We hire out and sell small machines to vineyards and orchards, and our own depots repair them. Our tractors are too big for narrow rows, so trenches for manure and pipes are still refilled by hand.

We request a design for a remote controlled tracked trencher with a backfill auger.

1. Volume: 400 machines a year.
2. Size: at most 1.1 m wide without the auger, 2.8 m long and 1.0 m high at its highest point.
3. Mass: at most 900 kg. Average ground pressure: at most 30 kPa with a tool on.
4. Ground: stony, wet soil and slopes up to 20 degrees. At least 110 mm clear under the belly.
5. Speed: 0.7 km/h or slower for digging, at least 5 km/h for moving between rows, and reverse.
6. Backfilling: the auger gathers spoil from a strip at least 1.3 m wide.
7. Our trenching cutters must fit: 770 mm across, up to 60 kg, 36 mm hexagon bore, held by 12 mm cross bolts 125 mm either side of the middle. With them it must dig 300 mm deep.
8. Tool drive: built for 670 N m at the tool, turning at 300 to 400 rpm. A stone that jams the tool must not break the drive.
9. Control: one person steers, lifts and stops everything from at least 40 m away, or by hand at the machine. A lost signal or the stop button stops tracks, tool and engine.
10. Diesel fuel and a 12 V system, like the rest of our fleet.
11. Repairs: depots change wheels, belts and tools with ordinary spanners.
12. Cost: 6,500 euros from the works.
13. The maker is a general farm machinery works with cutting, pressing, welding, machining, painting and assembly. It buys from foundries, forges, gear cutters, plastics moulders, heat treaters, and hydraulic and electrical suppliers.

# The design

## What the soil and the tool demand

I allow 800 kg for the machine and 60 kg for a tool.

- **Slope:** 860 × 9.81 × sin 20° = 2.9 kN. At a track radius of 86 mm that is 248 N m on both sprockets together.
- **Track slip:** I design for 650 N m, on one sprocket or shared. That is 650 / 0.086 = 7.6 kN of pull, nearly the machine's weight, so the tracks slip first.
- **Tool:** 670 N m at about 350 rpm is 25 kW. Creeping at 0.62 km/h against the full 7.6 kN takes only 1.3 kW.

A bought single-cylinder diesel of 25.7 kW and about 110 N m at 2200 rpm comes close to both at once. The tool sets its size.

## Three choices that shape the machine

| Question | Chosen | Alternative and why it loses |
|---|---|---|
| Track drive | Belts, gearbox, dog steering | Wheel motors: 2π × 650 / 20 MPa = 204 cm³ each, plus a variable pump and cooler. Simpler to drive, but hard to fit into 6,500 euros |
| Power down the arm | Spur gears in oil | Chain: 670 N m at 46 mm radius is 14.6 kN, which calls for about 31.75 mm pitch. Only 9 teeth fit the slim nose, and a stretching chain needs a tensioner inside the case |
| Arm pivot | On the arm's input shaft | Pivot 100 mm away: a 68° swing moves the pulley up to 112 mm. The sprung tensioner has 60 mm of belt in reserve |

The engine lies in the middle, the travel gearbox in front and the arm behind. Both belt drives run on the left.

## Tracks that spare the soil

Each track is 180 mm wide, with 879 mm between its end rollers. Pressure is 860 × 9.81 / (2 × 0.18 × 0.879) = 27 kPa. Bottom and carrier rollers are one part, ten per machine, on sealed bearings and bolted axles, so a depot stocks one roller. A screw pushes the rear idler back to tension the track.

## Creeping and moving with one gearbox

Two sliding clusters give six speeds forward and two back. From engine to sprocket, the slowest gear is 1.36 × 3 × 3 × 3.47 × 2.71 = 115 to 1, and the fastest 12.8 to 1. At 540 mm of track per turn that gives 0.62 to 5.6 km/h.

A centre gear drives a dogged pinion on each side. To steer, a small cylinder pulls one pinion out, then feeds that side's drum brake. The dogs pass 650 × 14 / 38 = 239 N m.

The travel clutch is electromagnetic with a 40 N m spring brake. In the fastest gear this holds 40 × 9.42 = 377 N m at the sprockets, above the slope's 248 N m. In neutral only the drum brakes hold, so they have an over-centre parking lever. Forgotten on a slope, it lets 860 kg roll away, so before release a lock must let the clusters leave gear only with the lever on, and the lever go off only with both in gear. How it joins the gear and range levers to the brake lever on the front panel has to be worked out.

## An arm that digs, lifts and survives a jam

Belts and gears reduce 2.12 × 2.3 × 1.28 = 6.23 to 1, so the tool turns at 353 rpm. Engine torque gives 110 × 6.23 = 685 N m before losses. Belts and six gear meshes take about a tenth, which leaves 617 N m. Before release the belts must reduce by 2.44 instead: 110 × 7.17 × 0.9 = 710 N m at 307 rpm, for which pulleys, belt and guard have to be worked out; the guard now clears a 770 mm cutter by only 549 − 152 − 385 = 12 mm. Creeping at full pull takes 1.3 kW, about 6 N m of the engine's 110, and leaves (110 − 6) × 7.17 × 0.9 = 671 N m, with nothing to spare; whether the losses stay at a tenth, with the tool still above 300 rpm, is to be tested. If not, the engine must be stronger.

Train gears are module 5 and 42 mm wide. Tooth force is 524 N m / 45 mm = 11.7 kN, and an idler carries twice that on two bearings. A 25 mm ball bearing, rated near 14 kN, would last some 65 hours at full torque. Roller bearings of the same size have about twice the rating and over ten times the life.

The tool clutch slips at 300 N m, which is 882 N m at the tool. The first arm shaft, a 27 mm hexagon, then sees 690 N m / 3,700 mm³ = 187 MPa, which hardened 42CrMo4 takes: it yields in shear at about 430 MPa.

One 50 mm cylinder at 14 MPa pushes with 27.5 kN. Its lever about the pivot is never below 133 mm, so it gives at least 3.6 kN m. A 60 kg tool at 549 mm needs 0.32 kN m; the rest lifts the arm itself and breaks tools out of the soil.

## Making 400 a year

This volume pays for foundry patterns and drilling jigs, but not for die-casting dies or large press tools.

| Pieces | Material | Process and what it asks |
|---|---|---|
| Chassis, upper frame | S235 | Sawn tube and laser-cut plate, welded; arm pads milled together afterwards |
| Gear cases, housings, rollers, brackets | Ductile iron | Sand cast, machined; one degree of draft, risers or chills at thick pads |
| Belt pulleys | Cast iron | Sand cast, turned |
| Gears | 16MnCr5 | Hobbed, case-hardened; sliding teeth pointed by countersinks |
| Shafts | 42CrMo4 | Mostly bright hexagon bar, so gears need no keys |
| Hood, console, guards | DC01, 2 mm | Laser-cut, folded or rolled |
| Auger flights | S235, 4 mm | Ring sectors pressed between dies; three of 270° a side |
| Levers | S355 | Laser-cut hubs, sawn rods, welded |

Engine, tracks, belts, clutches, brakes, hydraulic pump, valves and cylinders, radio and bearings are bought.

## Radio, wires and hoses

The receiver drives seven outputs: four valve coils, the engine's run solenoid and both clutches. Each works only while it is powered. A lost signal or the stop button therefore stops the engine, and the spring brakes stop the tool and, with both clusters in gear, the tracks. Hand levers work the same valves through cables.

A 4 cm³ pump gives 8.8 l/min, which raises the arm fully in about 2.5 s. Leads run along the frame, clear of belts and exhaust; the lift hoses have slack to follow the cylinder.

## Putting it together and keeping it going

The chassis is welded, faced and painted. Idlers, gearbox, sprockets, rollers and tracks follow, then the arm, built on the bench. The engine comes in from above, then upper frame, tool clutch, belts, tanks and covers. Two hinged lids open to the engine. The augers come off with one cross bolt each.

The belt covers, the relay box on them and the engine's bolts have hexagon heads; cross-recessed and socket heads would call for a screwdriver and a hexagon key. The engine's bolts sit up inside the rails and take a socket spanner from below. For new belts the switches, stop button and throttle that overhang the console come off by their nuts, then its top and wall. The gear and range cables run through the belts, so their ends are held at levers and anchors by nuts and come off with a spanner too.

## Checked against the request

| Need | Verdict |
|---|---|
| Volume | Processes suit 400 a year |
| Size | Width and length met: 0.99 m over the released brake lever, 2.49 m long, 2.72 m with a 770 mm cutter. Height met without it, 0.91 m to the steam hose, but missed with it fully raised: the lift cylinder's 190 mm stroke takes it to 1.004 m, so a stop must end the stroke at 187 mm, for 0.99 m |
| Mass, pressure | Not shown: the 800 kg, which with a 60 kg tool gives 27 kPa, is an allowance; the pieces' masses have to be added up, and the machine is to be weighed |
| Clearance | Met: 129 mm under the gearbox |
| Slope | Pull suffices; grip, tipping, whether the drums alone hold 248 N m, and wear and seals in stony, wet soil to be tested |
| Speed | Met: 0.62 and 5.6 km/h, two reverse gears |
| Backfilling | Met: flights span 1.48 m |
| Cutters | Reach met: lowest axis is 28 mm up, so 385 − 28 = 357 mm deep. Hexagon and cross holes have the sizes asked, but the shaft is drawn at 36 mm without play. In a 300 mm trench the tine cuts the strip under the arm's nose only some 70 mm deep, so the cutters' blades must take the rest. Their bore tolerance and inward reach must be asked of the buyer; clearing the strip under the arm's nose to be tested |
| Tool drive | Speed met, 353 rpm; torque missed, about 617 N m after losses; torque, strength and jams to be tested |
| Control | Missed in neutral on a slope: with the parking lever off, the stop button leaves the tracks free to roll until the lock is worked out. Radio rated for 50 m; range and stopping to be tested |
| Diesel, 12 V | Met |
| Repairs | Met: wheels, belts and tools come off with spanners |
| Cost | Not costed; the geared drive, sand castings and shared rollers serve it, but the sum against 6,500 euros is due before release |

Three changes named above are not yet in the model: it has no lock between the gear clusters and the parking lever, no stop at 187 mm in the lift cylinder, and its belts still reduce by 2.12.

I accept these weak spots:

- Gears are changed by hand at a standstill, even under radio control.
- A trench 400 mm deep needs a cutter of about 860 mm.
- A jam loads the arm a third above its rating before the clutch slips. This one stays open: teeth, key and bearings have yet to be worked out for 882 N m at the tool.
- The gearbox hangs 41 mm below the frame.
- The 15 l tank lasts about two hours at full power (25.7 kW × 0.25 kg/kWh / 0.84 = 7.6 l/h).

design.py (build123d, millimetres) builds the pieces and their assembly, and ends with product, the parts list, where each made piece names the folder of its shop programs. Its other words: bodies: what moves as one, the first standing still; joins: how the copies of a body hold; joints: a tree, each at 0 in the pose drawn; stops: copies that meet at the end of a range; loops: pins that close a linkage; couples: gears, screws, belts and cables; followers: pushed along until they touch; rolls: how it runs on the floor; springs: their two ends; cables: drawn only; order: each copy with the way it comes from, and how far; show: about six seconds of the product at work; along: threaded on before the wire is fixed; bends: pressed aside as the other moves; digs: goes into the ground; yearly: how many are made in a year; spec: the ratings, loads, sizes and flows of such a product; drives: what moves each axis; tools: tool points with their payload; tolerances: datums, sizes and fits that matter, by piece. Part 1 of 6:

FILE: design.py
"""Tracked orchard trencher with its backfill auger. x is to the right seen from behind, y forward from the hood's rear face, z up."""
from functools import cache
from math import acos, atan, atan2, cos, degrees, dist, hypot, pi, radians, sin, sqrt, tan

from build123d import *


SIDES = (1, -1)  # right, left
PITCH = {4: 0.7, 5: 0.8, 6: 1, 8: 1.25, 10: 1.5, 12: 1.75, 14: 2, 16: 2}  # metric coarse threads
CLEAR = {3: 3.4, 4: 4.5, 5: 5.5, 6: 6.6, 8: 9, 10: 11, 12: 13.5, 16: 17.5}  # clearance holes, ISO 273
B6204, B6205, B6206, B6207, B6209 = (20, 47, 14), (25, 52, 15), (30, 62, 16), (35, 72, 17), (45, 85, 19)  # bore, outside, width; NJ205 and NJ206 have the sizes of 6205 and 6206
SLIP = 0.06  # comes off a spigot or journal that slips into its bore
PUSH_ON = 0.1  # a knob or grip is drawn this much smaller than its rod; its tolerance ring or stretch is left out
K6 = 0.01  # a turning journal is this much over its bearing's bore
GRIP = 0.02  # an N7 seat holds a bearing's outer ring by this much; those of the travel gearbox slide into H7
HEX_PLAY = 0.15  # across the flats of a broached hexagon
EDGE_BREAK = 0.3  # on the open cut edges of pieces too large to tumble: brushed by hand before the coat
CAST_ROUND = 2  # on the outside edges of the arm's cases
POINTING_D, POINTING_ANGLE = 11.2, 118


def polar(start, length, angle):
    return (start[0] + length * cos(radians(angle)), start[1] + length * sin(radians(angle)))


def ring_of(centre, circle, count, first=0):
    return [polar(centre, circle / 2, first + k * 360 / count) for k in range(count)]


def bearing_to(a, b):
    return degrees(atan2(b[1] - a[1], b[0] - a[0]))


def meshed(phase, teeth, other, towards):
    """Where a tooth of the other gear stands, if one of this gear stands at phase."""
    return towards + 180 + 180 / other - (phase - towards) * teeth / other


# Running gear: places are (y, z)
GAUGE = 750
TRACK_W, TRACK_CARCASS, TRACK_LUG, TRACK_LINKS = 180, 16, 12, 44  # 2640 long on its pitch line, as is the way round the wheels
HORN_IN, HORN_OUT, HORN_H = 16, 28, 18  # guide horns inside the track
ROLLER_R, ROLLER_W, ROLLER_FLANGE, WHEEL_HUB = 65, 100, 19, 68
ROLLER_Z = TRACK_CARCASS + TRACK_LUG + ROLLER_R
ROLLER_FIRST, ROLLER_STEP = 95, 293
ROLLERS = [(ROLLER_FIRST + k * ROLLER_STEP, ROLLER_Z) for k in range(4)]
CARRIER = (530, 243)
IDLER, IDLER_R, IDLER_RIM = (33, 205), 72, 28
SPROCKET, SPROCKET_R, SPROCKET_TEETH, SPROCKET_TIP, SPROCKET_T = (1028, 228), 80, 9, 96, 25
BEAM_IN, BEAM_T, BEAM_TOP, BEAM_FOOT = 108, 6, 170, 54
GUIDE_Y = [ROLLER_FIRST + ROLLER_STEP / 2, ROLLER_FIRST + 5 * ROLLER_STEP / 2]
GUIDE_Z, GUIDE_BOLTS, GUIDE_T = 83, 84, 15
FORK_T, FORK_BACK, STEM_END, TENSION_TRAVEL = 8, 123, 312, 50
SLEEVE, SLEEVE_Y = 70, (193, 372)  # the tube that guides the idler's stem

# Chassis
RAIL, RAIL_WALL, RAIL_X = 60, 4, 115
DECK = BEAM_TOP + RAIL
CROSS_W, REAR_CROSS_Y, FRONT_CROSS_Y, FRONT_CROSS_L = 80, 280, 850, 840
PIVOT = (-185, 467)
STRUT_ANGLE, PAD_AT, PAD_T, PAD_SIZE, PAD_BOLTS = 45, 130, 15, (120, 64), (92, 32)
KNEE = (PIVOT[0] + (PIVOT[1] - DECK + RAIL / 2) / tan(radians(STRUT_ANGLE)), DECK - RAIL / 2)
GUSSET_T, OUTRIGGER_TOP = 8, 368
LIFT_BASE, LIFT_PIN, LIFT_BUSH, LIFT_LUG, LIFT_GRIP = (200, 205), 20, 24, 20, 41
LIFT_BORE, LIFT_ROD, LIFT_CLOSED, LIFT_STROKE = 50, 28, 360, 190

# Engine and belts (three BX for travel, four XPB for the tool)
CRANK, FLYWHEEL_D, FLYWHEEL_X = (680, 450), 390, (-215, -150)
BLOCK_Z, PUMP_X = 420, 140  # the middle of the engine's block; the pump's face on its timing cover
ENGINE_BOLT_Y, ENGINE_SLOT = (400, 740), 60
ENGINE_RPM, ENGINE_TORQUE = 2200, 110
CRANK_PULLEY, CLUTCH_PULLEY, TOOL_PULLEY = 125, 170, 265  # pitch diameters
GROOVE_STEP, GROOVE_TOP, GROOVE_DEEP, GROOVE_ANGLE, GROOVE_RIM, GROOVE_EDGE = 19, 16.3, 17.5, 34, 3.5, 12.5  # ISO 4183, section SPB, which takes B too
TRAVEL_RIBS, TOOL_RIBS = 3, 4
PULLEY_W, TOOL_PULLEY_W = ((ribs - 1) * GROOVE_STEP + 2 * GROOVE_EDGE for ribs in (TRAVEL_RIBS, TOOL_RIBS))
TOOL_BELT_X, TRAVEL_BELT_X = -268, -345
TENSIONER_PIVOT, TENSIONER_ARM, TENSIONER_RISE, TENSIONER_R = (270, 400), 200, 3.5, 62.5  # its arm can rise to 24 degrees, which takes up 60 more of the 2400 belt
TENSIONER = polar(TENSIONER_PIVOT, TENSIONER_ARM, 180 - TENSIONER_RISE)
TENSIONER_X, TENSIONER_L, TENSIONER_PEG = -159, 65, (0, -22)
TOOL_HUB, TOOL_WEB, TOOL_SPIGOT, TOOL_BOLTS, TOOL_RIM = (216, 280), 12, 80, 110, 218  # the tool clutch's hub along its shaft, and the pulley's seat on it
FIELD_D, FIELD_END, FIELD_BOLTS = 190, 240, 160

# Tool arm. Its pieces are drawn with X rearward along the upper case, Y up and Z to the left
ARM_TILT, ARM_BEND = 17, 24
ARM_RANGE = (-10, 58)
FIRST_M, INPUT_Z, WHEEL_Z, FIRST_SHIFT = 3, 20, 46, 0.4
TRAIN_M, IDLER_Z, OUTPUT_Z, TRAIN_W = 5, 18, 23, 42
S0 = (0, 0)
S1 = polar(S0, FIRST_M * (INPUT_Z + WHEEL_Z) / 2, 0)
S2 = polar(S1, TRAIN_M * IDLER_Z, 0)
S3 = polar(S2, TRAIN_M * IDLER_Z, 0)
ARM_IDLERS = [polar(S3, k * TRAIN_M * IDLER_Z, -ARM_BEND) for k in range(3)]
NOSE = polar(ARM_IDLERS[2], TRAIN_M * (IDLER_Z + OUTPUT_Z) / 2, -ARM_BEND)
JOINT_U, JOINT_T, JOINT_HALF, JOINT_V = (S2[0] + S3[0]) / 2, 16, 72, (-99, 110)  # the bolted flange between the two cases
JOINT_BOLTS = [(96, 0)] + [(v, s * 53) for v in (96, -85) for s in SIDES]
JOINT_SEAT, JOINT_SEAT_FROM = JOINT_U + JOINT_T - 3, 40  # the milled face under the bolts' heads
MIDDLE_SEAT_FROM, MIDDLE_SEAT_HALF, MIDDLE_SEAT_R = 82, 18, 6  # its part between the ribs
JOINT_DOWELS = [(40, 60), (-30, -60)]
BOX_IN, BOX_WALL, BOX_BOSS, BOX_TOP, BOX_FRONT = 55, 7, 72, 83, 67
BOX_LID_T, BOX_LID_U = 10, (-46, 190)
BOX_LID_BOLTS = [(u, z) for u in (-30, 72, 174) for z in (-52, 52)]
LIFT_EYE = (78, -148)
TOOLING_HOLES = [(72, -100), (112, -100)]  # in the lift lug: the mill holds the case by them
CASE_IN, CASE_OUT, CASE_R, NOSE_R, CASE_RIM = 30, 38, 66, 77, 12
CASE_LUGS = [(58, 78), (150, 82)]  # along and above the lower case's axis: for the tiller's hood
TINE_BOLTS, TINE_BOLT, TINE_T = [(116, -98), (196, -98)], 16, 15
TRUNNION_D, TRUNNION_SPIGOT, TRUNNION_FLANGE, TRUNNION_BOLTS, TRUNNION_END = 76, 72, 118, 100, 212
END_CAP, END_CAP_FACE = (55, 8), 84  # in the right trunnion
RING_D, RING_W, BUSH_D = 106, 40, 82
CAP_D, CAP_T, CAP_BOLTS = 78, 6, 66
NOSE_SPIGOT, NOSE_FLANGE, NOSE_BOLTS, NOSE_END = 95, 130, 113, 68
SHAFT_HEX, INPUT_HEX, OUTPUT_HEX, AUGER_HEX = 27, 32, 46, 36
FLAT_ROUND = 2  # where the output shaft's flats meet its journals
SHIFT_AT, SHIFT_TRAVEL, SHIFT_ROD = (75, 0), 30, 14
SPACER = (35, 32)  # the tube between fixed gears
KEY_L, KEYS = 50, {22: (6, 6, 3.5, 2.8), 27: (8, 7, 4, 3.3)}  # DIN 6885 A, by shaft: width, height, depth in shaft and hub
PLUNGER_IN = 0.35  # the detents' balls are pressed in by this much

# Auger
AUGER_END, AUGER_TUBE, AUGER_WALL, AUGER_START = 750, 60, 5, 160
AUGER_SLEEVE, AUGER_SLEEVE_X, AUGER_PIN, AUGER_PIN_X, AUGER_PLAY = 50, 71, 12, 125, 0.5
FLIGHT_R, FLIGHT_T, FLIGHT_PITCH, FLIGHT_TURN, FLIGHT_END, FLIGHT_PHASE = 158, 4, 255, 270, 741, -20
FLIGHT_GAP = 0.35  # degrees left for the butt weld between two sections

# Travel gearbox. Its pieces are drawn from the sprocket axle, X forward, Y up, Z to the right
FINAL_M, FINAL_Z, STEER_Z, FINAL_SHIFT = 4, 38, 14, 0.3
CHANGE_M, CHANGE_SUM, CENTRE_Z, SMALL_Z, GEAR_W, SLOT = 3, 68, 59, 17, 14, 16
AXLE = (0, 0)
STEER = polar(AXLE, FINAL_M * (FINAL_Z + STEER_Z) / 2, 35)
RANGE = polar(STEER, CHANGE_M * (CENTRE_Z + SMALL_Z) / 2, 25)
LAY = polar(RANGE, CHANGE_M * CHANGE_SUM / 2, 75)
DRIVE = polar(LAY, CHANGE_M * CHANGE_SUM / 2, 140)
TO_IDLER, IDLER_TO_LAY = CHANGE_M * SMALL_Z, CHANGE_M * (SMALL_Z + 43) / 2
REVERSE = polar(DRIVE, TO_IDLER, bearing_to(DRIVE, LAY) - degrees(acos((TO_IDLER**2 + dist(DRIVE, LAY) ** 2 - IDLER_TO_LAY**2) / (2 * TO_IDLER * dist(DRIVE, LAY)))))
SPEED_RAIL, RANGE_RAIL, STEER_RAIL = polar(DRIVE, 72, 200), polar(RANGE, 96, 137), polar(STEER, 68, 305)
LAY_GEARS = [(43, -7), (34, -4), (17, -1), (51, 1), (43, 3)]  # teeth and slot: second, third, low range, first, reverse
SPEED_AT, SPEED_TRAVEL = -2 * SLOT, (-4 * SLOT, 2 * SLOT)  # the cluster's 34 teeth; first gear is in
RANGE_AT, RANGE_TRAVEL = -4 * SLOT, (0, 2 * SLOT)  # the high range is in
CLUSTER_SEAT, RAIL_D, DETENT_Z, DETENT_BOSS = 40, 14, 146, 162
RAIL_CAP, RAIL_CAP_BORE, RAIL_CAP_SEAT, RAIL_CAP_END = 24, 18, 8, 10
RAIL_BORE, GUIDE_THREAD = 7, 10  # the cable's core runs in a guide tube, then in the hollow rail, to the fork's pin
SHIFT_FORK_T, SHIFT_GROOVE, SHIFT_GROOVE_D = 15, (10, 25.4), 36  # the groove, from the middle of a cluster's 34-tooth ring
HOUSE_IN, HOUSE_WALL, HOUSE_BOSS, HOUSE_FLANGE = 127, 7, 144, 14
HOUSE = [(*AXLE, 82), (*RANGE, 94), (*LAY, 86), (*DRIVE, 76)]  # the room inside, at its floor
HOUSE_EARS = [polar(c[:2], c[2] + 20, a) for c, a in zip([HOUSE[k] for k in (0, 0, 1, 1, 2, 3, 3)], (165, 305, 300, 345, 30, 60, 150))] + [polar(polar(AXLE, 150, 63), 99, 152)]
HOUSE_DOWELS = [polar(RANGE, 114, 322), polar(DRIVE, 96, 128)]
AXLE_HEX, AXLE_TUBE, AXLE_FLANGE, AXLE_BOLTS, AXLE_FLANGE_T, AXLE_TUBE_X, BRAKE_BOLTS = 30, 88, 128, 108, 14, (62, 290), 85
FINAL_X = (27, 57)
DOG_D, DOG_H, DOG_ANGLE, STEER_SHAFT, STEER_TRAVEL, STEER_GROOVE, STEER_END = 48, 8, 56, 35, 12, (63, 78.4), 91  # the dogs part after 8 of the travel; at 10 the piston opens the way to that side's brake
STEER_FORK_T, STEER_ROD, STEER_BORE, STEER_THREAD, STEER_BOLTS, STEER_GROOVE_D, SPRING_SEAT = 15, 25, 32, 16, 56, 41, 4
INPUT_END, INPUT_BOLTS = 305, 86
MOUNT_T, TORQUE_EYE = 10, (-53, 139)

# Tooth phases: every pair that can slide into mesh stands tooth to gap
STEER_PHASE = meshed(0, FINAL_Z, STEER_Z, bearing_to(AXLE, STEER))
RANGE_PHASE = meshed(STEER_PHASE, CENTRE_Z, SMALL_Z, bearing_to(STEER, RANGE))
LAY_PHASE = (meshed(0, 51, SMALL_Z, bearing_to(LAY, DRIVE)) - meshed(meshed(0, 43, SMALL_Z, bearing_to(LAY, REVERSE)), SMALL_Z, SMALL_Z, bearing_to(REVERSE, DRIVE))) * SMALL_Z / (51 + 43)
DRIVE_PHASE = meshed(LAY_PHASE, 51, SMALL_Z, bearing_to(LAY, DRIVE))
ARM_PHASES = [0]  # from the output gear back to the first wheel
for near, far, teeth in zip([NOSE, *ARM_IDLERS[::-1], S2], [*ARM_IDLERS[::-1], S2, S1], [OUTPUT_Z] + [IDLER_Z] * 4):
    ARM_PHASES.append(meshed(ARM_PHASES[-1], teeth, IDLER_Z, bearing_to(near, far)))
INPUT_PHASE = meshed(ARM_PHASES[-1], WHEEL_Z, INPUT_Z, 180)

# Upper frame and covers
TUBE, TUBE_WALL, FOOT_T, SHEET = 40, 3, 12, 2
RIVET_NUTS = {5: (7, 9.5), 6: (9, 11.2)}  # by thread: hole in the tube, depth once set
HOOD_HALF, HOOD_L, HOOD_TOP, HOOD_SKIRT, HOOD_R, LID_HALF, SEAM = 260, 1440, 755, 630, 30, 196, 3
POST_X, LEFT_POST_X, TOP_RAIL_X = HOOD_HALF - SHEET - TUBE / 2, -180, 199
BAYS = (SHEET + TUBE / 2, 835, HOOD_L - SHEET - TUBE / 2)  # y of the three portals
TOP_RAIL_Z = HOOD_TOP - SHEET - TUBE / 2
POST_TOP, LOW_RAIL_Z = TOP_RAIL_Z - TUBE / 2, OUTRIGGER_TOP + FOOT_T + TUBE / 2
WINDOW, PEEP = (-58, 114, 440, 732), (-13, 168, 100)  # the rear lid's opening and its round hole
HINGE_Y, HINGE_D, HINGE_L = (132, 428, 731, 945, 1256), 10, 50
LID_OPEN = (198, 189)  # the lids fold right over and lie on the hood's shoulder and the fuel cap
HINGE_Z = HOOD_TOP + HINGE_D / 2 + 1
LATCH_Y, LATCH_X, CATCH_X = (152, 612, 908, 1247), -140, -208
FLAP_X, FLAP_L, FLAP_ANGLE = -76, 68, 41
EXHAUST_SLOT, EXHAUST_FROM, EXHAUST_ANGLE, EXHAUST_L, EXHAUST_D = (-2, 108, 54), (-10, 55, 688), -34.5, 190, 40
EXHAUST_SOCKET = 38
CONSOLE_X, CONSOLE_TOP, CONSOLE_FOOT, CONSOLE_R, CONSOLE_LEDGE = -480, 615, 380, 60, 26
CONSOLE_RAIL_X = CONSOLE_X + SHEET + TUBE / 2
GUARD_X, GUARD_R, GUARD_FRONT, GUARD_TAB = (-332, -150), 152, (380, 592), 30
BATTERY, BATTERY_Y, TRAY_Z, TRAY_T, TRAY_LIP = (175, 306, 190), 465, 394, 3, 32  # a 12 V 80 Ah battery
SHELF_Z, SHELF_OUT, SHELF_L, SHELF_Y = 678, 458, 352, 452
TANK_X, TANK_Y, TANK_Z, TANK_NECK, TANK_EARS = (263, 400), (850, 1300), (415, 685), (351, 985), (1020, 1215)
CLEANER_AT = (100, HOOD_L + 88, 255)
OIL_TANK, OIL_TANK_AT, OIL_WALL = (200, 100), (1260, 660), 3
RELAY_BOX, RELAY_BOX_AT, RELAY_BOX_SCREWS = (190, 120, 46), (478, 481), (172, 98)
BOARD, BOARD_SCREWS, BOARD_T, BOARD_Z = (130, 80), (120, 70), 1.6, 9

# Hand levers: place of the pivot, the way the lever leans for a positive angle, its lean as drawn, its range
LEVER_T, LEVER_W, LEVER_TAB, LEVER_ARM, LEVER_EYE, LEVER_PIN, LEVER_SHOULDER, LEVER_Z = 15, 16, 42, 110, 20, 10, 16, 588
BRACKET_T, BRACKET_SHORT, BRACKET_LONG, ANCHOR_T, GEAR_ANCHOR = 12, 20, 62, 10, 170
CLUTCH_TAIL, CLUTCH_DETENT, SWITCH_AT, SWITCH_HOLES = 60, 35, (30, -58), [(30, -9), (30, 9)]  # the clutch lever's tail presses a limit switch
LEVERS = {
    "range lever": ((-385, 478), (-1, 0), 0, (0, 17)),
    "clutch lever": ((-362, 1312), (-1, 0), 0, (0, 16)),
    "gear lever": ((-408, 1368), (0, 1), 8, (-34, 17)),
    "right steering lever": ((-304, 1010), (0, -1), 0, (0, 37)),
    "left steering lever": ((-348, 1010), (0, 1), 0, (-37, 0)),
}
LIFT_LEVER, LIFT_LEVER_LEAN, LIFT_LEVER_TAB, LIFT_LEVER_EYE = (-90, 642), 94, 105, 46
BRAKE_LEVER, BRAKE_LEVER_TAB, BRAKE_LEVER_EYE = (-212, 455), 68, 18
BAR_W, BASE_T, STOP_PIN, STOP_OUT, ANCHOR_HOLE = 25, 15, 10, 34, (6, 27)  # the two levers on the end panels
ROD_SPLAY = 14  # the steering levers' rods lean outward, which gives the hand room beside the hood and the key
RODS = {"Lever rod": (12, 132), "Steering lever rod": (12, 132), "Gear lever rod": (12, 30), "Brake lever rod": (16, 232), "Lift lever rod": (16, 255)}  # diameter, length


def place(at, z=(0, 0, 1), x=None):
    return Location(Plane(origin=at, x_dir=x, z_dir=z) if x else Plane(origin=at, z_dir=z))


def across(x, at, turn=0, way=1):
    """Z across the machine, at x and (y, z); X points forward, turned up by turn."""
    return place((x, *at), (way, 0, 0), (0, cos(radians(turn)), sin(radians(turn))))


def axial(at, z, turn=0, way=1):
    """On a shaft of the arm or the gearbox, z along it."""
    return place((*at, z), (0, 0, way), (cos(radians(turn)), sin(radians(turn)), 0))


def lying(a, b, up=(0, 0, 1)):
    """A tube's X from a towards b."""
    way = (Vector(b) - Vector(a)).normalized()
    return Location(Plane(origin=a, x_dir=way, z_dir=Vector(up) - way * way.dot(Vector(up))))


ARM = across(0, PIVOT, 180 - ARM_TILT, -1)
LOWER = axial(S3, 0, -ARM_BEND)  # in the arm: X along the lower case
GEARBOX = across(0, SPROCKET)
BOX_LID = ARM * place((0, BOX_TOP, 0), (0, 1, 0), (1, 0, 0))


def side_view(where):
    return (where.position.Y, where.position.Z)


def in_lower(along, above):
    return polar(polar(S3, along, -ARM_BEND), above, 90 - ARM_BEND)


CLUTCH_AT, AUGER_AT, ROD_EYE = side_view(GEARBOX * Pos(*DRIVE)), side_view(ARM * Pos(*NOSE)), side_view(ARM * Pos(*LIFT_EYE))
LIFT_OUT = dist(LIFT_BASE, ROD_EYE) - LIFT_CLOSED


# ---------------------------------------------------------------- features
def block(xs, ys, zs, r=0, axis=Axis.Z, mode=Mode.ADD):
    """A block between the given faces, its edges along axis (all, for None) rounded."""
    solid = Solid.make_box(*(abs(b - a) for a, b in (xs, ys, zs)), Plane((min(xs), min(ys), min(zs))))
    add(solid.fillet(r, solid.edges().filter_by(axis) if axis else solid.edges()) if r else solid, mode=mode)


def peg(d, a, b):
    return Solid.make_cylinder(d / 2, dist(a, b), Plane(origin=a, z_dir=Vector(b) - Vector(a)))


def boss(d, a, b):
    add(peg(d, a, b))


def bore(d, a, b):
    add(peg(d, a, b), mode=Mode.SUBTRACT)


def bores(d, points, z0, z1):
    add([peg(d, (*p, z0), (*p, z1)) for p in points], mode=Mode.SUBTRACT)


def blind(d, at, way, depth, thread=False):
    """A drilled hole with its point; a thread has its core hole three pitches deeper."""
    core, deep = (d - PITCH[d], depth + 3 * PITCH[d]) if thread else (d, depth)
    section = [(0, -1), (d / 2, -1), *([(d / 2, depth), (core / 2, depth)] if thread else []), (core / 2, deep), (0, deep + core / 2 / tan(radians(59)))]
    add(place(at, way) * Solid.revolve(Face(Wire.make_polygon([(r, 0, z) for r, z in section])), 360, Axis.Z), mode=Mode.SUBTRACT)


def pierce(own, screws, d, reach):
    """Holes for screws that are placed in the product, in the piece that stands at own."""
    add([own.inverse() * s * peg(d, (0, 0, 1), (0, 0, -reach)) for s in screws], mode=Mode.SUBTRACT)


def turned(start, outside, inside=(), edge=0.5):
    """Revolves steps (diameter, z where it ends) about Z; the outer corners are chamfered."""
    def stairs(steps):
        return [(d / 2, z) for (d, end), begin in zip(steps, [start] + [s[1] for s in steps]) for z in (begin, end)]
    corners = [Vector(r, z) for r, z in stairs(outside) + stairs(inside or [(0, outside[-1][1])])[::-1]]
    points = []
    for a, b, c in zip(corners[-1:] + corners, corners, corners[1:] + corners[:1]):
        sharp = b.X and (b - a).cross(c - b).Z > 0 and min((b - a).length, (c - b).length) > 1.9 * edge
        points += [b + (a - b).normalized() * edge, b + (c - b).normalized() * edge] if sharp and edge else [b]
    revolve(Face(Wire.make_polygon([(p.X, 0, p.Y) for p in points])), Axis.Z)


def tangents(circles, grow=0):
    """For a band that runs anticlockwise round circles (x, y, r), r < 0 on its back: where it meets and leaves each."""
    rings = [((x, y), r + grow) for x, y, r in circles]
    normals = [bearing_to(a, b) - degrees(acos((ra - rb) / dist(a, b))) for (a, ra), (b, rb) in zip(rings, rings[1:] + rings[:1])]
    return [(c, r, meets, meets + ((leaves - meets) % 360 if r >= 0 else -((meets - leaves) % 360))) for (c, r), meets, leaves in zip(rings, normals[-1:] + normals, normals)]


def band(circles, grow=0):
    """The face inside such a band."""
    arcs, edges = tangents(circles, grow), []
    for (c, r, meets, leaves), (c2, r2, meets2, _) in zip(arcs, arcs[1:] + arcs[:1]):
        if r:
            edges.append(Edge.make_three_point_arc(*(polar(c, r, a) for a in (meets, (meets + leaves) / 2, leaves))))
        edges.append(Edge.make_line(polar(c, r, leaves), polar(c2, r2, meets2)))
    return Face(Wire(edges))


def outline(points):
    """A flat face through corners (x, y) or (x, y, radius)."""
    corners, ends, edges = [Vector(p[:2]) for p in points], [], []
    for p, a, b, c in zip(points, corners[-1:] + corners, corners, corners[1:] + corners[:1]):
        back, on, r = (a - b).normalized(), (c - b).normalized(), p[2] if len(p) > 2 else 0
        half = radians(back.get_angle(on)) / 2
        ends.append((b + back * r / tan(half), b + on * r / tan(half), r and b + (back + on).normalized() * (r / sin(half) - r)))
    for (first, last, middle), following in zip(ends, ends[1:] + ends[:1]):
        edges += [Edge.make_three_point_arc(first, middle, last)] if middle else []
        edges += [Edge.make_line(last, following[0])] if (last - following[0]).length > 1e-6 else []
    return Face(Wire(edges))


def folded(points, t, radius):
    """The section of sheet, t thick to the left of the line through points; a point's third number is its own inner radius."""
    line, near, far = [Vector(p[:2]) for p in points], [], []
    ways = [(b - a).normalized() for a, b in zip(line, line[1:])]
    for k, (p, into, out) in enumerate(zip(line, ways[:1] + ways, ways + ways[-1:])):
        normal = Vector(0, 0, 1).cross(into + out).normalized()
        q, turn = p + normal * t / normal.dot(Vector(0, 0, 1).cross(out)), into.cross(out).Z
        r = points[k][2] if len(points[k]) > 2 else radius
        radii = (0, 0) if abs(turn) < 1e-9 else (r + t, r) if turn > 0 else (r, r + t)
        near.append((p.X, p.Y, radii[0]))
        far.append((q.X, q.Y, radii[1]))
    return outline(near + far[::-1])


def raised(face, z0, z1, plane=Plane.XY, mode=Mode.ADD, taper=0):
    """Extrudes a flat face from z0 to z1 off the plane."""
    face = plane.offset(z0) * (face if face.normal_at().Z * (z1 - z0) > 0 else -face)
    extrude(face, abs(z1 - z0), taper=taper, mode=mode)


def break_edges(sheet, size, t=SHEET):
    """Chamfers the sheet's cut faces on both sides; a size of 0 leaves them as the laser does."""
    cut = [face for face in sheet.faces() if 2 * face.area / sum(edge.length for edge in face.edges()) < t]
    edges = [edge for face in cut for edge in face.edges() if abs(edge.length - t) > 0.001]
    if size:
        chamfer([edge for edge in edges if edges.count(edge) == 1], size)


def drafted(face, z0, z1, mode=Mode.ADD):
    """A cast body that narrows by a degree to both sides of the parting at z = 0."""
    for end in (z0, z1):
        raised(face, 0, end, mode=mode, taper=1)


def disc(at, d):
    return Face(Wire.make_circle(d / 2, Plane((*at, 0))))


def rectangle(xs, ys, r=0):
    return outline([(xs[0], ys[0], r), (xs[1], ys[0], r), (xs[1], ys[1], r), (xs[0], ys[1], r)])


def hexagon(flats, z0, z1, mode=Mode.ADD):
    raised(outline(ring_of((0, 0), flats / cos(pi / 6), 6)), z0, z1, mode=mode)


def flats(size, z0, z1):
    """Leaves only a hexagon of the shaft between z0 and z1."""
    raised(Face(Wire.make_circle(size), [Wire.make_polygon(ring_of((0, 0), size / cos(pi / 6), 6))]), z0, z1, mode=Mode.SUBTRACT)


def backlash(module):
    return 0.06 * module


def teeth(module, count, z0, z1, shift=0):
    """Cuts the gaps that a 20 degree hob leaves; a tooth stands on +X."""
    r, alpha, nose = module * count / 2, radians(20), 0.3 * module
    deep = (1.25 - shift) * module - nose
    land = pi * module / 4 + backlash(module) / 2 - 1.25 * module * tan(alpha) - nose * (1 - sin(alpha)) / cos(alpha)
    flank = []
    for beta in (k * (pi / 2 - alpha) / 5 for k in range(6)):
        side, rise = deep * tan(beta) + nose * sin(beta), r - deep - nose * cos(beta)
        flank.append((hypot(side, rise), atan2(side, rise) + (land - deep * tan(beta)) / r))
    start, tip, base = max(flank[-1][0], r * cos(alpha)), r + (1.15 + shift) * module, r * cos(alpha)
    for radius in (start + (tip - start) * k / 6 for k in range(1, 7)):
        roll = acos(base / radius)
        flank.append((radius, (pi * module / 4 + backlash(module) / 2 - shift * module * tan(alpha)) / r + tan(roll) - roll - tan(alpha) + alpha))
    rim, step = [], 360 / count
    for middle in ((k + 0.5) * step for k in range(count)):
        left, right = ([polar((0, 0), radius, middle + way * degrees(angle)) for radius, angle in flank] for way in (1, -1))
        rim += [Edge.make_spline(right[::-1]), Edge.make_three_point_arc(right[0], polar((0, 0), flank[0][0], middle), left[0]), Edge.make_spline(left)]
        rim.append(Edge.make_line(left[-1], polar((0, 0), tip, middle + step - degrees(flank[-1][1]))))
    raised(Face(Wire.make_circle(tip + module), [Wire(rim)]), z0, z1, mode=Mode.SUBTRACT)


def gap_middles(module, count, shift=0):
    return ring_of((0, 0), module * (count + 2 * shift), count, 180 / count)


def pointed(module, count, ends, shift=0):
    """Points the teeth at each end (z, the way it looks)."""
    deep = POINTING_D / 2 / tan(radians(POINTING_ANGLE / 2))
    sink = Solid.revolve(Plane.XZ * outline([(0, -deep), (0.51 * POINTING_D, 0.02 * deep), (0, 0.02 * deep)]), 360, Axis.Z)
    add([axial(at, z, bearing_to(at, (0, 0)), looks) * sink for z, looks in ends for at in gap_middles(module, count, shift)], mode=Mode.SUBTRACT)


def tip(module, count, shift=0):
    return module * (count + 2 + 2 * shift)


def keyway(d, z):
    """The seat of a DIN 6885 key, its middle at z, on the +X side of a shaft."""
    wide, _, deep, _ = KEYS[d]
    raised(band([(0, z + s * (KEY_L - wide) / 2, wide / 2) for s in SIDES]), d / 2 - deep, d, Plane.YZ, Mode.SUBTRACT)


def square_tube(w, h, wall, length, start=0, end=0):
    """Hollow section along X; start and end lean the cuts, by degrees, towards +X at the top."""
    section = Face(rectangle((-w / 2, w / 2), (-h / 2, h / 2), 1.5 * wall).outer_wire(), [rectangle((wall - w / 2, w / 2 - wall), (wall - h / 2, h / 2 - wall), wall / 2).outer_wire()])
    raised(section, -h, length + h, Plane.YZ)
    lean = [h * tan(radians(a)) for a in (start, end)]
    raised(outline([(-lean[0], -h), (length - lean[1], -h), (length + lean[1], h), (lean[0], h)]), -w, w, Plane.XZ, Mode.INTERSECT)


def plain_tube(w, h, wall, length, start=0, end=0):
    with BuildPart() as tube:
        square_tube(w, h, wall, length, start, end)
    return tube.part


def plain_ring(outside, inside, length, edge=0):
    with BuildPart() as ring:
        turned(0, [(outside, length)], [(inside, length)] if inside else (), edge)
    return ring.part


# ---------------------------------------------------------------- chassis, one MIG weldment
BEAM_OUT = BEAM_IN / 2 + BEAM_T
CROSS_PLACES = [lying((-length / 2, y, DECK - RAIL / 2), (0, y, DECK - RAIL / 2)) for y, length in ((REAR_CROSS_Y, GAUGE - SLEEVE), (FRONT_CROSS_Y, FRONT_CROSS_L))]
RAIL_FROM, RAIL_TO = REAR_CROSS_Y + CROSS_W / 2, FRONT_CROSS_Y - CROSS_W / 2
PAD = polar(PIVOT, PAD_AT, -STRUT_ANGLE)
STRUT_TOP = polar(PIVOT, PAD_AT + PAD_T, -STRUT_ANGLE)
GUSSET_X = RAIL_X + RAIL / 2
OUTRIGGER_X = GUSSET_X + GUSSET_T
OUTRIGGER_PLACES = [lying((s * OUTRIGGER_X, BAYS[0], OUTRIGGER_TOP - TUBE / 2), (s * GAUGE, BAYS[0], OUTRIGGER_TOP - TUBE / 2)) for s in SIDES]
POST_BOLTS = [place((x, BAYS[0], OUTRIGGER_TOP - TUBE_WALL), (0, 0, -1)) for x in (POST_X, LEFT_POST_X)] + [place((s * POST_X, BAYS[1], DECK - RAIL_WALL), (0, 0, -1)) for s in SIDES]
HEAD_WAY, ENGINE_SLOTS = 20, (CLEAR[16], 42)  # screws clamp only a tube's top wall; their heads pass the lower one
MOUNT_X = HOUSE_BOSS + AXLE_FLANGE_T
PAD_HOLES = [(a * PAD_BOLTS[0] / 2, b * PAD_BOLTS[1] / 2) for a in SIDES for b in SIDES]
PAD_PLACES = [place((s * RAIL_X, *PAD), (0, *polar((0, 0), 1, -STRUT_ANGLE)), (0, *polar((0, 0), 1, 90 - STRUT_ANGLE))) for s in SIDES]


def bolt_ways(own, screws):
    pierce(own, screws, CLEAR[12], RAIL_WALL)
    pierce(own, [screw * Pos(Z=RAIL) for screw in screws], HEAD_WAY, RAIL - 10)


def make_track_beam(edge=EDGE_BREAK):
    first, last, web = ROLLERS[0][0], ROLLERS[-1][0], BEAM_TOP - 20
    with BuildPart() as beam:
        raised(folded([(BEAM_OUT, BEAM_FOOT), (BEAM_OUT, BEAM_TOP), (-BEAM_OUT, BEAM_TOP), (-BEAM_OUT, BEAM_FOOT)], BEAM_T, 8), 0, -last - 60, Plane.XZ)
        side = [(first - 10, BEAM_TOP + 1), (first - 10, web), (first - 42, ROLLER_Z - 4, 30), (first - 20, BEAM_FOOT + 1, 15)]
        raised(outline(side + [(first + last - y, *rest) for y, *rest in side[::-1]]), -BEAM_OUT - 1, BEAM_OUT + 1, Plane.YZ, Mode.INTERSECT)
        for half, ys in ((18, (0, first + TENSION_TRAVEL + 30)), (39, (last - 40, last + 80))):  # the idler passes the web, and the sprocket has room to slide off its axle
            block((-half, half), ys, (web, BEAM_TOP + 1), 6, mode=Mode.SUBTRACT)
        break_edges(beam, edge, BEAM_T)
        for at in ROLLERS:
            bore(CLEAR[12], (-BEAM_OUT, *at), (BEAM_OUT, *at))
        for y in [y + s * GUIDE_BOLTS / 2 for y in GUIDE_Y for s in SIDES]:
            bore(CLEAR[8], (-BEAM_OUT, y, GUIDE_Z), (BEAM_OUT, y, GUIDE_Z))
    return beam.part


def make_track_guide():  # a skid beside the horns keeps the track on in a turn
    with BuildPart() as guide:
        raised(outline([(-58, 16, 6), (-58, -16, 6), (-36, -44, 10), (36, -44, 10), (58, -16, 6), (58, 16, 6)]), 0, GUIDE_T)
        bores(8, [(s * GUIDE_BOLTS / 2, 0) for s in SIDES], 0, GUIDE_T)
    return guide.part


def make_rear_cross_member():
    return plain_tube(CROSS_W, RAIL, RAIL_WALL, GAUGE - SLEEVE)


def make_tensioner_post():  # from the tensioner's pivot
    middle, foot = REAR_CROSS_Y - TENSIONER_PIVOT[0], DECK - TENSIONER_PIVOT[1]
    with BuildPart() as post:
        raised(outline([(middle - 34, foot), (middle + 34, foot), (30, 30, 24), (-30, 30, 24)]), 0, PAD_T)
        bores(12, [(0, 0)], 0, PAD_T)
        bores(CLEAR[8], [TENSIONER_PEG], 0, PAD_T)
    return post.part


def make_front_cross_member():
    with BuildPart() as member:
        square_tube(CROSS_W, RAIL, RAIL_WALL, FRONT_CROSS_L)
        chamfer(member.edges().filter_by(Plane.YZ), EDGE_BREAK)
        bolt_ways(CROSS_PLACES[1], POST_BOLTS[2:])
    return member.part


def make_engine_rail():  # the engine slides in the slots to tension the travel belt
    with BuildPart() as rail:
        square_tube(RAIL, RAIL, RAIL_WALL, RAIL_TO - RAIL_FROM)
        for y in ENGINE_BOLT_Y:
            for wide, up in zip(ENGINE_SLOTS, SIDES):
                raised(band([(y - RAIL_FROM + s * ENGINE_SLOT / 2, 0, wide / 2) for s in SIDES]), 0, up * RAIL, mode=Mode.SUBTRACT)
    return rail.part


def make_rail_stub():
    return plain_tube(RAIL, RAIL, RAIL_WALL, REAR_CROSS_Y - CROSS_W / 2 - KNEE[0], start=STRUT_ANGLE / 2)


def make_strut():
    return plain_tube(RAIL, RAIL, RAIL_WALL, dist(STRUT_TOP, KNEE), end=-STRUT_ANGLE / 2)


def make_strut_pad():  # both are faced in one cut after welding, so that the arm's brackets stand in line
    with BuildPart() as pad:
        raised(rectangle(*((-v / 2, v / 2) for v in PAD_SIZE), 5), 0, PAD_T)
        bores(CLEAR[12], PAD_HOLES, 0, PAD_T)
        bores(12, [(0, 0)], 0, PAD_T)  # vents the strut
    return pad.part


def make_gusset():
    with BuildPart() as gusset:
        raised(outline([(-8, OUTRIGGER_TOP + 8, 4), (-8, 272, 8), (KNEE[0] - 8, BEAM_TOP + 12, 8), (205, BEAM_TOP + 12, 4), (205, DECK - 12, 4), (52, OUTRIGGER_TOP + 8, 8)]), 0, GUSSET_T)
    return gusset.part


def outrigger(k, reach):
    with BuildPart() as arm:
        square_tube(TUBE, TUBE, TUBE_WALL, reach + TUBE / 2 - OUTRIGGER_X)
        bolt_ways(OUTRIGGER_PLACES[k], [POST_BOLTS[k]])
    return arm.part


def make_right_outrigger():
    return outrigger(0, POST_X)


def make_left_outrigger():
    return outrigger(1, -LEFT_POST_X)


def make_cylinder_lug():
    root = REAR_CROSS_Y - CROSS_W / 2 - LIFT_BASE[0]
    with BuildPart() as lug:
        raised(outline([(root, -28), (root, 18), (-22, 22, 20), (-22, -22, 20)]), 0, LIFT_LUG)
        bores(LIFT_BUSH, [(0, 0)], 0, LIFT_LUG)
    return lug.part


def make_gearbox_mount():  # the track's pull presses the axle's tube into its cradle
    face, top, foot = FRONT_CROSS_Y + CROSS_W / 2 - SPROCKET[0], DECK - SPROCKET[1], BEAM_TOP - SPROCKET[1]
    with BuildPart() as mount:
        raised(outline([(face, foot + 6), (face + 50, -70, 10), (0, -70, 5), (0, 70, 5), (-60, 70, 20), (face - 60, top + 14, 4), (face - 60, top), (face, top)]), 0, MOUNT_T)
        bores(AXLE_TUBE - 1.6, [AXLE], 0, MOUNT_T)
        bores(CLEAR[10], ring_of(AXLE, AXLE_BOLTS, 6)[2:5], 0, MOUNT_T)
    return mount.part


def make_torque_stay():
    face, top = FRONT_CROSS_Y + CROSS_W / 2 - SPROCKET[0], DECK - SPROCKET[1]
    lean = bearing_to((face - 20, top), TORQUE_EYE)
    head = [(*polar(polar(TORQUE_EYE, 16, lean), s * 16, lean - 90), 15) for s in SIDES]
    with BuildPart() as stay:
        raised(outline([(face - 50, top), (face, top), (face, top - 45), (face + 14, top - 45, 4), (face + 14, top + 14, 20), *head]), 0, MOUNT_T)
        bores(CLEAR[12], [TORQUE_EYE], 0, MOUNT_T)
    return stay.part


def make_tension_sleeve():
    return plain_tube(SLEEVE, SLEEVE, RAIL_WALL, SLEEVE_Y[1] - SLEEVE_Y[0])


def make_tension_plate():
    with BuildPart() as plate:
        raised(rectangle(*[(2 - SLEEVE / 2, SLEEVE / 2 - 2)] * 2, 4), 0, PAD_T)
        bores(16, [(0, 0)], 0, PAD_T)
    return plate.part


def make_carrier_bracket():
    high = CARRIER[1] - BEAM_TOP
    with BuildPart() as bracket:
        raised(folded([(-BEAM_OUT, high + 30), (-BEAM_OUT, 0), (BEAM_OUT, 0), (BEAM_OUT, high + 30)], BEAM_T, 8), -24, 24, Plane.XZ)
        raised(outline([(-24, -1), (24, -1), (24, high + 22, 20), (-24, high + 22, 20)]), -BEAM_OUT - 1, BEAM_OUT + 1, Plane.YZ, Mode.INTERSECT)
        bore(CLEAR[12], (-BEAM_OUT, 0, high), (BEAM_OUT, 0, high))
    return bracket.part


# ---------------------------------------------------------------- running gear
SEAL_RING = (25, B6204[0], 12.5)  # between bearing and beam; the wheel's seal runs on it
WHEEL_WASHER = (30, 13, 6)
WHEEL_SEAT = BEAM_IN / 2 - SEAL_RING[2] - B6204[2]
WHEEL_BORE = [(B6204[1] - GRIP, -WHEEL_SEAT), (41, WHEEL_SEAT), (B6204[1] - GRIP, ROLLER_W / 2)]
WHEEL_PLACES = [across(s * GAUGE / 2, at) for s in SIDES for at in (*ROLLERS, CARRIER)] + [across(s * GAUGE / 2, IDLER) for s in SIDES]
TRACK_PATH = [(*ROLLERS[0], ROLLER_R), (*ROLLERS[-1], ROLLER_R), (*SPROCKET, SPROCKET_R), (*CARRIER, ROLLER_R), (*IDLER, IDLER_R)]


def make_idler_fork():
    back, wide = FORK_BACK + FORK_T - IDLER[0], BEAM_IN / 2 + FORK_T
    with BuildPart() as fork:
        raised(folded([(wide, -30), (wide, back), (-wide, back), (-wide, -30)], FORK_T, 10), -RAIL / 2, RAIL / 2)
        raised(outline([(-26, -RAIL / 2, 24), (back + 1, -RAIL / 2), (back + 1, RAIL / 2), (-26, RAIL / 2, 24)]), -wide - 1, wide + 1, Plane.YZ, Mode.INTERSECT)
        bore(CLEAR[12], (-wide, 0, 0), (wide, 0, 0))
    return fork.part


def make_idler_stem():
    return plain_tube(RAIL, RAIL, RAIL_WALL, STEM_END - FORK_BACK - FORK_T)


def make_stem_plate():  # the tension screw bears on it
    with BuildPart() as plate:
        raised(rectangle(*[(3 - RAIL / 2, RAIL / 2 - 3)] * 2, 4), 0, FORK_T)
        bores(8, [(0, -14)], 0, FORK_T)  # drain
    return plate.part


def roller_waist():
    half = ROLLER_W / 2 - ROLLER_FLANGE
    return Solid.revolve(Plane.XZ * outline([(WHEEL_HUB / 2, -half, 5), (ROLLER_R + 10, -half), (ROLLER_R + 10, half), (WHEEL_HUB / 2, half, 5)]), 360, Axis.Z)


def make_track_roller():
    with BuildPart() as roller:
        turned(-ROLLER_W / 2, [(2 * ROLLER_R, ROLLER_W / 2)], WHEEL_BORE, 1)
        add(roller_waist(), mode=Mode.SUBTRACT)
    return roller.part


def make_idler_wheel():
    with BuildPart() as wheel:
        turned(-ROLLER_W / 2, [(WHEEL_HUB, -IDLER_RIM / 2), (2 * IDLER_R, IDLER_RIM / 2), (WHEEL_HUB, ROLLER_W / 2)], WHEEL_BORE, 1)
    return wheel.part


def make_wheel_axle():
    with BuildPart() as axle:
        turned(-BEAM_IN / 2, [(B6204[0], -WHEEL_SEAT), (26, WHEEL_SEAT), (B6204[0], BEAM_IN / 2)])
        for s in SIDES:
            blind(12, (0, 0, s * BEAM_IN / 2), (0, 0, -s), 23, thread=True)
    return axle.part


def make_sprocket():
    step, root = 360 / SPROCKET_TEETH, SPROCKET_R - 0.2
    with BuildPart() as sprocket:
        raised(disc((0, 0), 2 * root), 0, SPROCKET_T)
        for k in range(SPROCKET_TEETH):
            raised(Rot(Z=k * step) * outline([(root - 6, -16), (SPROCKET_TIP, -6, 3), (SPROCKET_TIP, 6, 3), (root - 6, 16)]), 0, SPROCKET_T)
        bores(26, ring_of((0, 0), 104, 3, 60), 0, SPROCKET_T)
        hexagon(AXLE_HEX + HEX_PLAY, 0, SPROCKET_T, Mode.SUBTRACT)
    return sprocket.part


def track_stations(shift=0):
    """Places along the track's inner face, a link apart, Y outward; the first lies on a sprocket tooth."""
    arcs, runs = tangents(TRACK_PATH), []
    arcs = arcs[2:] + arcs[:2]
    for (c, r, meets, leaves), (c2, r2, meets2, _) in zip(arcs, arcs[1:] + arcs[:1]):
        runs += [(c, r, meets, radians(leaves - meets) * (r + 6), True), (c, r, leaves, dist(polar(c, r, leaves), polar(c2, r2, meets2)), False)]
    total, found = sum(run[3] for run in runs), []
    for k in range(TRACK_LINKS):
        s = (radians((40 - arcs[0][2]) % 360) * (SPROCKET_R + 6) + (k + shift) * total / TRACK_LINKS) % total
        for c, r, angle, length, curved in runs:
            if s <= length:
                angle += degrees(s / (r + 6)) * curved
                found.append(Location((*polar(polar(c, r, angle), s * (not curved), angle + 90), 0), angle - 90))
                break
            s -= length
    return found


def make_rubber_track():
    half, high = TRACK_W / 2, TRACK_CARCASS + TRACK_LUG
    lugs = [Solid.make_loft([Wire.make_polygon([(x + lean * (z - 20) / 70, y, s * z) for x, z in ((-w, 20), (w, 20), (w - 3, half), (3 - w, half))]) for y, w in ((TRACK_CARCASS - 5, 21), (high + 1, 12))]) for s, lean in ((1, 12), (-1, 12))]
    horns = [Solid.extrude(Pos(Z=z) * outline([(-13, 3), (-6, -HORN_H), (6, -HORN_H), (13, 3)]), Vector(0, 0, HORN_OUT - HORN_IN)) for z in (HORN_IN, -HORN_OUT)]
    window = Solid.make_box(34, TRACK_CARCASS + 12, SPROCKET_T + 4, Plane((-17, -6, -SPROCKET_T / 2 - 2)))
    with BuildPart() as track:
        raised(Face(band(TRACK_PATH, TRACK_CARCASS).outer_wire(), [band(TRACK_PATH).outer_wire()]), -half, half)
        add([at * lug for lug, shift in zip(lugs, (0.25, 0.75)) for at in track_stations(shift)] + [at * horn for horn in horns for at in track_stations(0.5)])
        add([at * window for at in track_stations()], mode=Mode.SUBTRACT)
        raised(band(TRACK_PATH, high), -half - 1, half + 1, mode=Mode.INTERSECT)
    return track.part


# ---------------------------------------------------------------- tool arm
CAP_HOLES = ring_of((0, 0), CAP_BOLTS, 4, 45)
TRUNNION_HOLES = ring_of(S0, TRUNNION_BOLTS, 6, 30)
NOSE_HOLES = ring_of(NOSE, NOSE_BOLTS, 6, 6)
ARM_DRAIN = in_lower(225, -50)
COVER_FROM = JOINT_U + JOINT_T + 1
RIM_BOLT = CASE_RIM / 2
COVER_HOLES = [in_lower(a, s * (CASE_R - RIM_BOLT + a * (NOSE_R - CASE_R) / dist(S3, NOSE))) for a in (25, 90, 155, 220) for s in SIDES] + ring_of(NOSE, 2 * (NOSE_R - RIM_BOLT), 6, 6 + 30)[4:] + ring_of(NOSE, 2 * (NOSE_R - RIM_BOLT), 6, 6 + 30)[:1]
BOX_SIDE = [(0, 0, BOX_FRONT), (*S1, BOX_TOP), (JOINT_U - 8, -64, 0), (JOINT_U - 8, BOX_TOP, 0), (-50, BOX_TOP - 12, 12)]
RING_X = RAIL_X - RING_W / 2
INPUT_GEAR = (-52, -24)
INPUT_GROOVE = (-19, -8.6)
OUTER_BEARING = TRUNNION_END - 11 - B6206[2]
SHIFT_SWING = degrees(2 * atan(SHIFT_TRAVEL / 2 / SHIFT_AT[0]))
SHIFT_PIN = (0, sum(INPUT_GROOVE) / 2)  # (u, z) of the pin that runs in the pinion's groove
SHIFT_PIVOT = (SHIFT_AT[0], SHIFT_PIN[1] + SHIFT_TRAVEL / 2)
SHIFT_REACH = dist(SHIFT_PIN, SHIFT_PIVOT)
SHIFT_CRANK = BOX_LID * axial((SHIFT_PIVOT[0], -SHIFT_PIVOT[1]), -9, 180 - SHIFT_SWING / 2)
SHIFT_DETENT, SHIFT_BUSH, SHIFT_T, BREATHER_AT = 45, 22, 8, (150, 18)
SHIFT_RISE, SHIFT_LEAN, SHIFT_LENGTH, SHIFT_BEND = 34, 13, 200, 24
SHIFT_FOOT = BOX_LID * axial((SHIFT_PIVOT[0], -SHIFT_PIVOT[1]), -9, 251)
CROSSWISE = place((-14, 0, 0), (1, 0, 0))  # a spring pin through a rod
SHIFT_PINS = [at * axial((0, 0), z, 90) * CROSSWISE for at, z in ((SHIFT_FOOT, SHIFT_BUSH + 11.2), (SHIFT_CRANK, SHIFT_T / 2))]


def joint_flange(way):
    """The flange of either case, drafted from the parting; way is -1 for the upper case, 1 for the lower."""
    lean, (low, high), back = JOINT_HALF * tan(radians(1)), JOINT_V, JOINT_U + way * JOINT_T
    with BuildPart() as flange:
        raised(outline([(low, 0), (low + lean, -JOINT_HALF, 12), (high - lean, -JOINT_HALF, 12), (high, 0), (high - lean, JOINT_HALF, 12), (low + lean, JOINT_HALF, 12)]), JOINT_U, back, Plane.YZ)
        for s in SIDES:
            raised(outline([(back, 0), (back - 2 * way * lean, 2 * s * JOINT_HALF), (back + way, 2 * s * JOINT_HALF), (back + way, 0)]), -200, 200, Plane.XZ, Mode.SUBTRACT)
    return flange.part


@cache
def upper_case_body():
    with BuildPart() as body:
        drafted(band(BOX_SIDE), -BOX_IN - BOX_WALL, BOX_IN + BOX_WALL)
        fillet(body.faces().filter_by(Plane.XY).edges(), CAST_ROUND)
        raised(rectangle((BOX_LID_U[0], BOX_LID_U[1]), (BOX_TOP - 10, BOX_TOP)), -BOX_IN - BOX_WALL, BOX_IN + BOX_WALL)
        for at, d in ((S0, TRUNNION_FLANGE + 2), (S1, CAP_D + 3), (S2, CAP_D + 3)):
            drafted(disc(at, d), -BOX_BOSS, BOX_BOSS)
        drafted(band([(*LIFT_EYE, 21), (S1[0] + 45, -62, 6), (52, -62, 6)]), -LIFT_LUG / 2, LIFT_LUG / 2)
        add(joint_flange(-1))
    return body.part


@cache
def upper_case_room():
    with BuildPart() as room:
        raised(band([(0, 0, BOX_FRONT - 8), (*S1, BOX_TOP - 8), (JOINT_U - JOINT_T, -58, 0), (JOINT_U - JOINT_T, BOX_TOP - 9, 0), (-42, BOX_TOP - 21, 12)]), -BOX_IN, BOX_IN)
        fillet(room.edges().filter_by(Plane.XY), 4)
        block((-36, BOX_LID_U[1] - 10), (50, BOX_TOP + 3), (-43, 43), 10, Axis.Y)
        block((JOINT_U - 30, JOINT_U + 3), (-56, 56), (-25, 25), 6, Axis.X)
    return room.part


def make_upper_gear_case():
    with BuildPart() as case:
        add(upper_case_body())
        add(upper_case_room(), mode=Mode.SUBTRACT)
        bores(TRUNNION_SPIGOT, [S0], -BOX_BOSS, BOX_BOSS)
        bores(B6205[1] - GRIP, [S1, S2], -BOX_BOSS, BOX_BOSS)
        bores(LIFT_BUSH, [LIFT_EYE], -LIFT_LUG, LIFT_LUG)
        bores(9, TOOLING_HOLES, -LIFT_LUG, LIFT_LUG)
        for s in SIDES:
            bores(8, TRUNNION_HOLES, s * BOX_BOSS, s * (BOX_IN - 2))
            bores(6, [(at[0] + x, y) for at in (S1, S2) for x, y in CAP_HOLES], s * BOX_BOSS, s * (BOX_IN - 1))
        for u, z in BOX_LID_BOLTS:
            blind(8, (u, BOX_TOP, z), (0, -1, 0), 13, thread=True)
        for v, z in JOINT_BOLTS:
            bore(12, (JOINT_U, v, z), (JOINT_U - JOINT_T - 1, v, z))
        for v, z in JOINT_DOWELS:
            blind(8, (JOINT_U, v, z), (-1, 0, 0), 10)
    return case.part


LOWER_SIDE = [(JOINT_U + 8, -CASE_R - 2, 0), (*NOSE, NOSE_R), (*S3, CASE_R), (JOINT_U + 8, CASE_R, 0)]

@cache
def lower_case_body():
    with BuildPart() as body:
        drafted(band(LOWER_SIDE), -CASE_IN, CASE_OUT)
        fillet(body.edges().group_by(Axis.Z)[-1], CAST_ROUND)
        drafted(outline([(JOINT_U + 8, 40), (S3[0] + 40, 40), (JOINT_U + 8, JOINT_V[1] - 1)]), -CASE_IN, CASE_IN)  # the ribs between the bolts
        for along, above in CASE_LUGS:
            drafted(band([(*in_lower(along, above), 15), (*in_lower(along, above - 20), 16)]), -CASE_IN, CASE_IN)
        raised(band([(*in_lower(*TINE_BOLTS[0]), 21), (*in_lower(*TINE_BOLTS[1]), 21), (*in_lower(232, -69), 3), (*in_lower(78, -63), 3)]), 0, TINE_T, taper=1)
        add(joint_flange(1))
    return body.part


@cache
def lower_case_room():
    inner = [(*S3, CASE_R - CASE_RIM), (*NOSE, NOSE_R - CASE_RIM)]
    with BuildPart() as room:
        raised(band(inner), -CASE_IN - 3, CASE_IN + 1)
        fillet(room.edges().group_by(Axis.Z)[-1], 3)
        block((JOINT_U - 40, COVER_FROM + 9), (-80, 80), (-CASE_OUT, CASE_OUT), mode=Mode.SUBTRACT)
        block((JOINT_U - 3, S3[0]), (-54, 54), (-23.5, 25), 6, Axis.X)
        bores(35, ARM_IDLERS, CASE_IN - 2, CASE_OUT)
    return room.part


@cache
def bolt_pocket():
    with BuildPart() as pocket:
        block((JOINT_U + JOINT_T, S3[0] + 50), (CASE_R + 8, JOINT_V[1] + 2), (-19, 19), 4, Axis.X)
    return pocket.part


def make_lower_gear_case():
    with BuildPart() as case:
        add(lower_case_body())
        add([lower_case_room(), bolt_pocket()], mode=Mode.SUBTRACT)
        for s in SIDES:
            block((JOINT_SEAT, JOINT_U + JOINT_T + 1), (-120, 120), (s * JOINT_SEAT_FROM, s * JOINT_HALF), mode=Mode.SUBTRACT)
        block((JOINT_SEAT, JOINT_SEAT + JOINT_T), (MIDDLE_SEAT_FROM, JOINT_V[1] + 1), (-MIDDLE_SEAT_HALF, MIDDLE_SEAT_HALF), MIDDLE_SEAT_R, Axis.Y, Mode.SUBTRACT)
        bores(36, ARM_IDLERS, CASE_IN - 3, CASE_IN)
        bores(B6205[0], ARM_IDLERS, 0, CASE_OUT)
        bores(NOSE_SPIGOT, [NOSE], 0, CASE_OUT)
        bores(8, NOSE_HOLES, 0, CASE_OUT)
        for d, lugs in ((12, CASE_LUGS), (TINE_BOLT, TINE_BOLTS)):
            bores(CLEAR[d], [in_lower(*p) for p in lugs], -CASE_OUT, CASE_OUT)
        for at in COVER_HOLES:
            blind(6, (*at, -CASE_IN), (0, 0, 1), 14, thread=True)
        for v, z in JOINT_BOLTS:
            bore(CLEAR[12], (JOINT_U, v, z), (JOINT_U + JOINT_T + 1, v, z))
        for v, z in JOINT_DOWELS:
            blind(8.1, (JOINT_U, v, z), (1, 0, 0), 10)
    return case.part


def make_case_cover(edge=EDGE_BREAK):
    with BuildPart() as cover:
        raised(band(LOWER_SIDE), -CASE_OUT, -CASE_IN)
        block((0, COVER_FROM), (-100, 100), (-50, 0), mode=Mode.SUBTRACT)
        break_edges(cover, edge, CASE_OUT - CASE_IN)
        bores(B6205[0], ARM_IDLERS, -CASE_OUT, 0)
        bores(NOSE_SPIGOT, [NOSE], -CASE_OUT, 0)
        bores(8, NOSE_HOLES, -CASE_OUT, 0)
        bores(CLEAR[6], COVER_HOLES, -CASE_OUT, 0)
        bores(12, [ARM_DRAIN], -CASE_OUT, 0)
    return cover.part
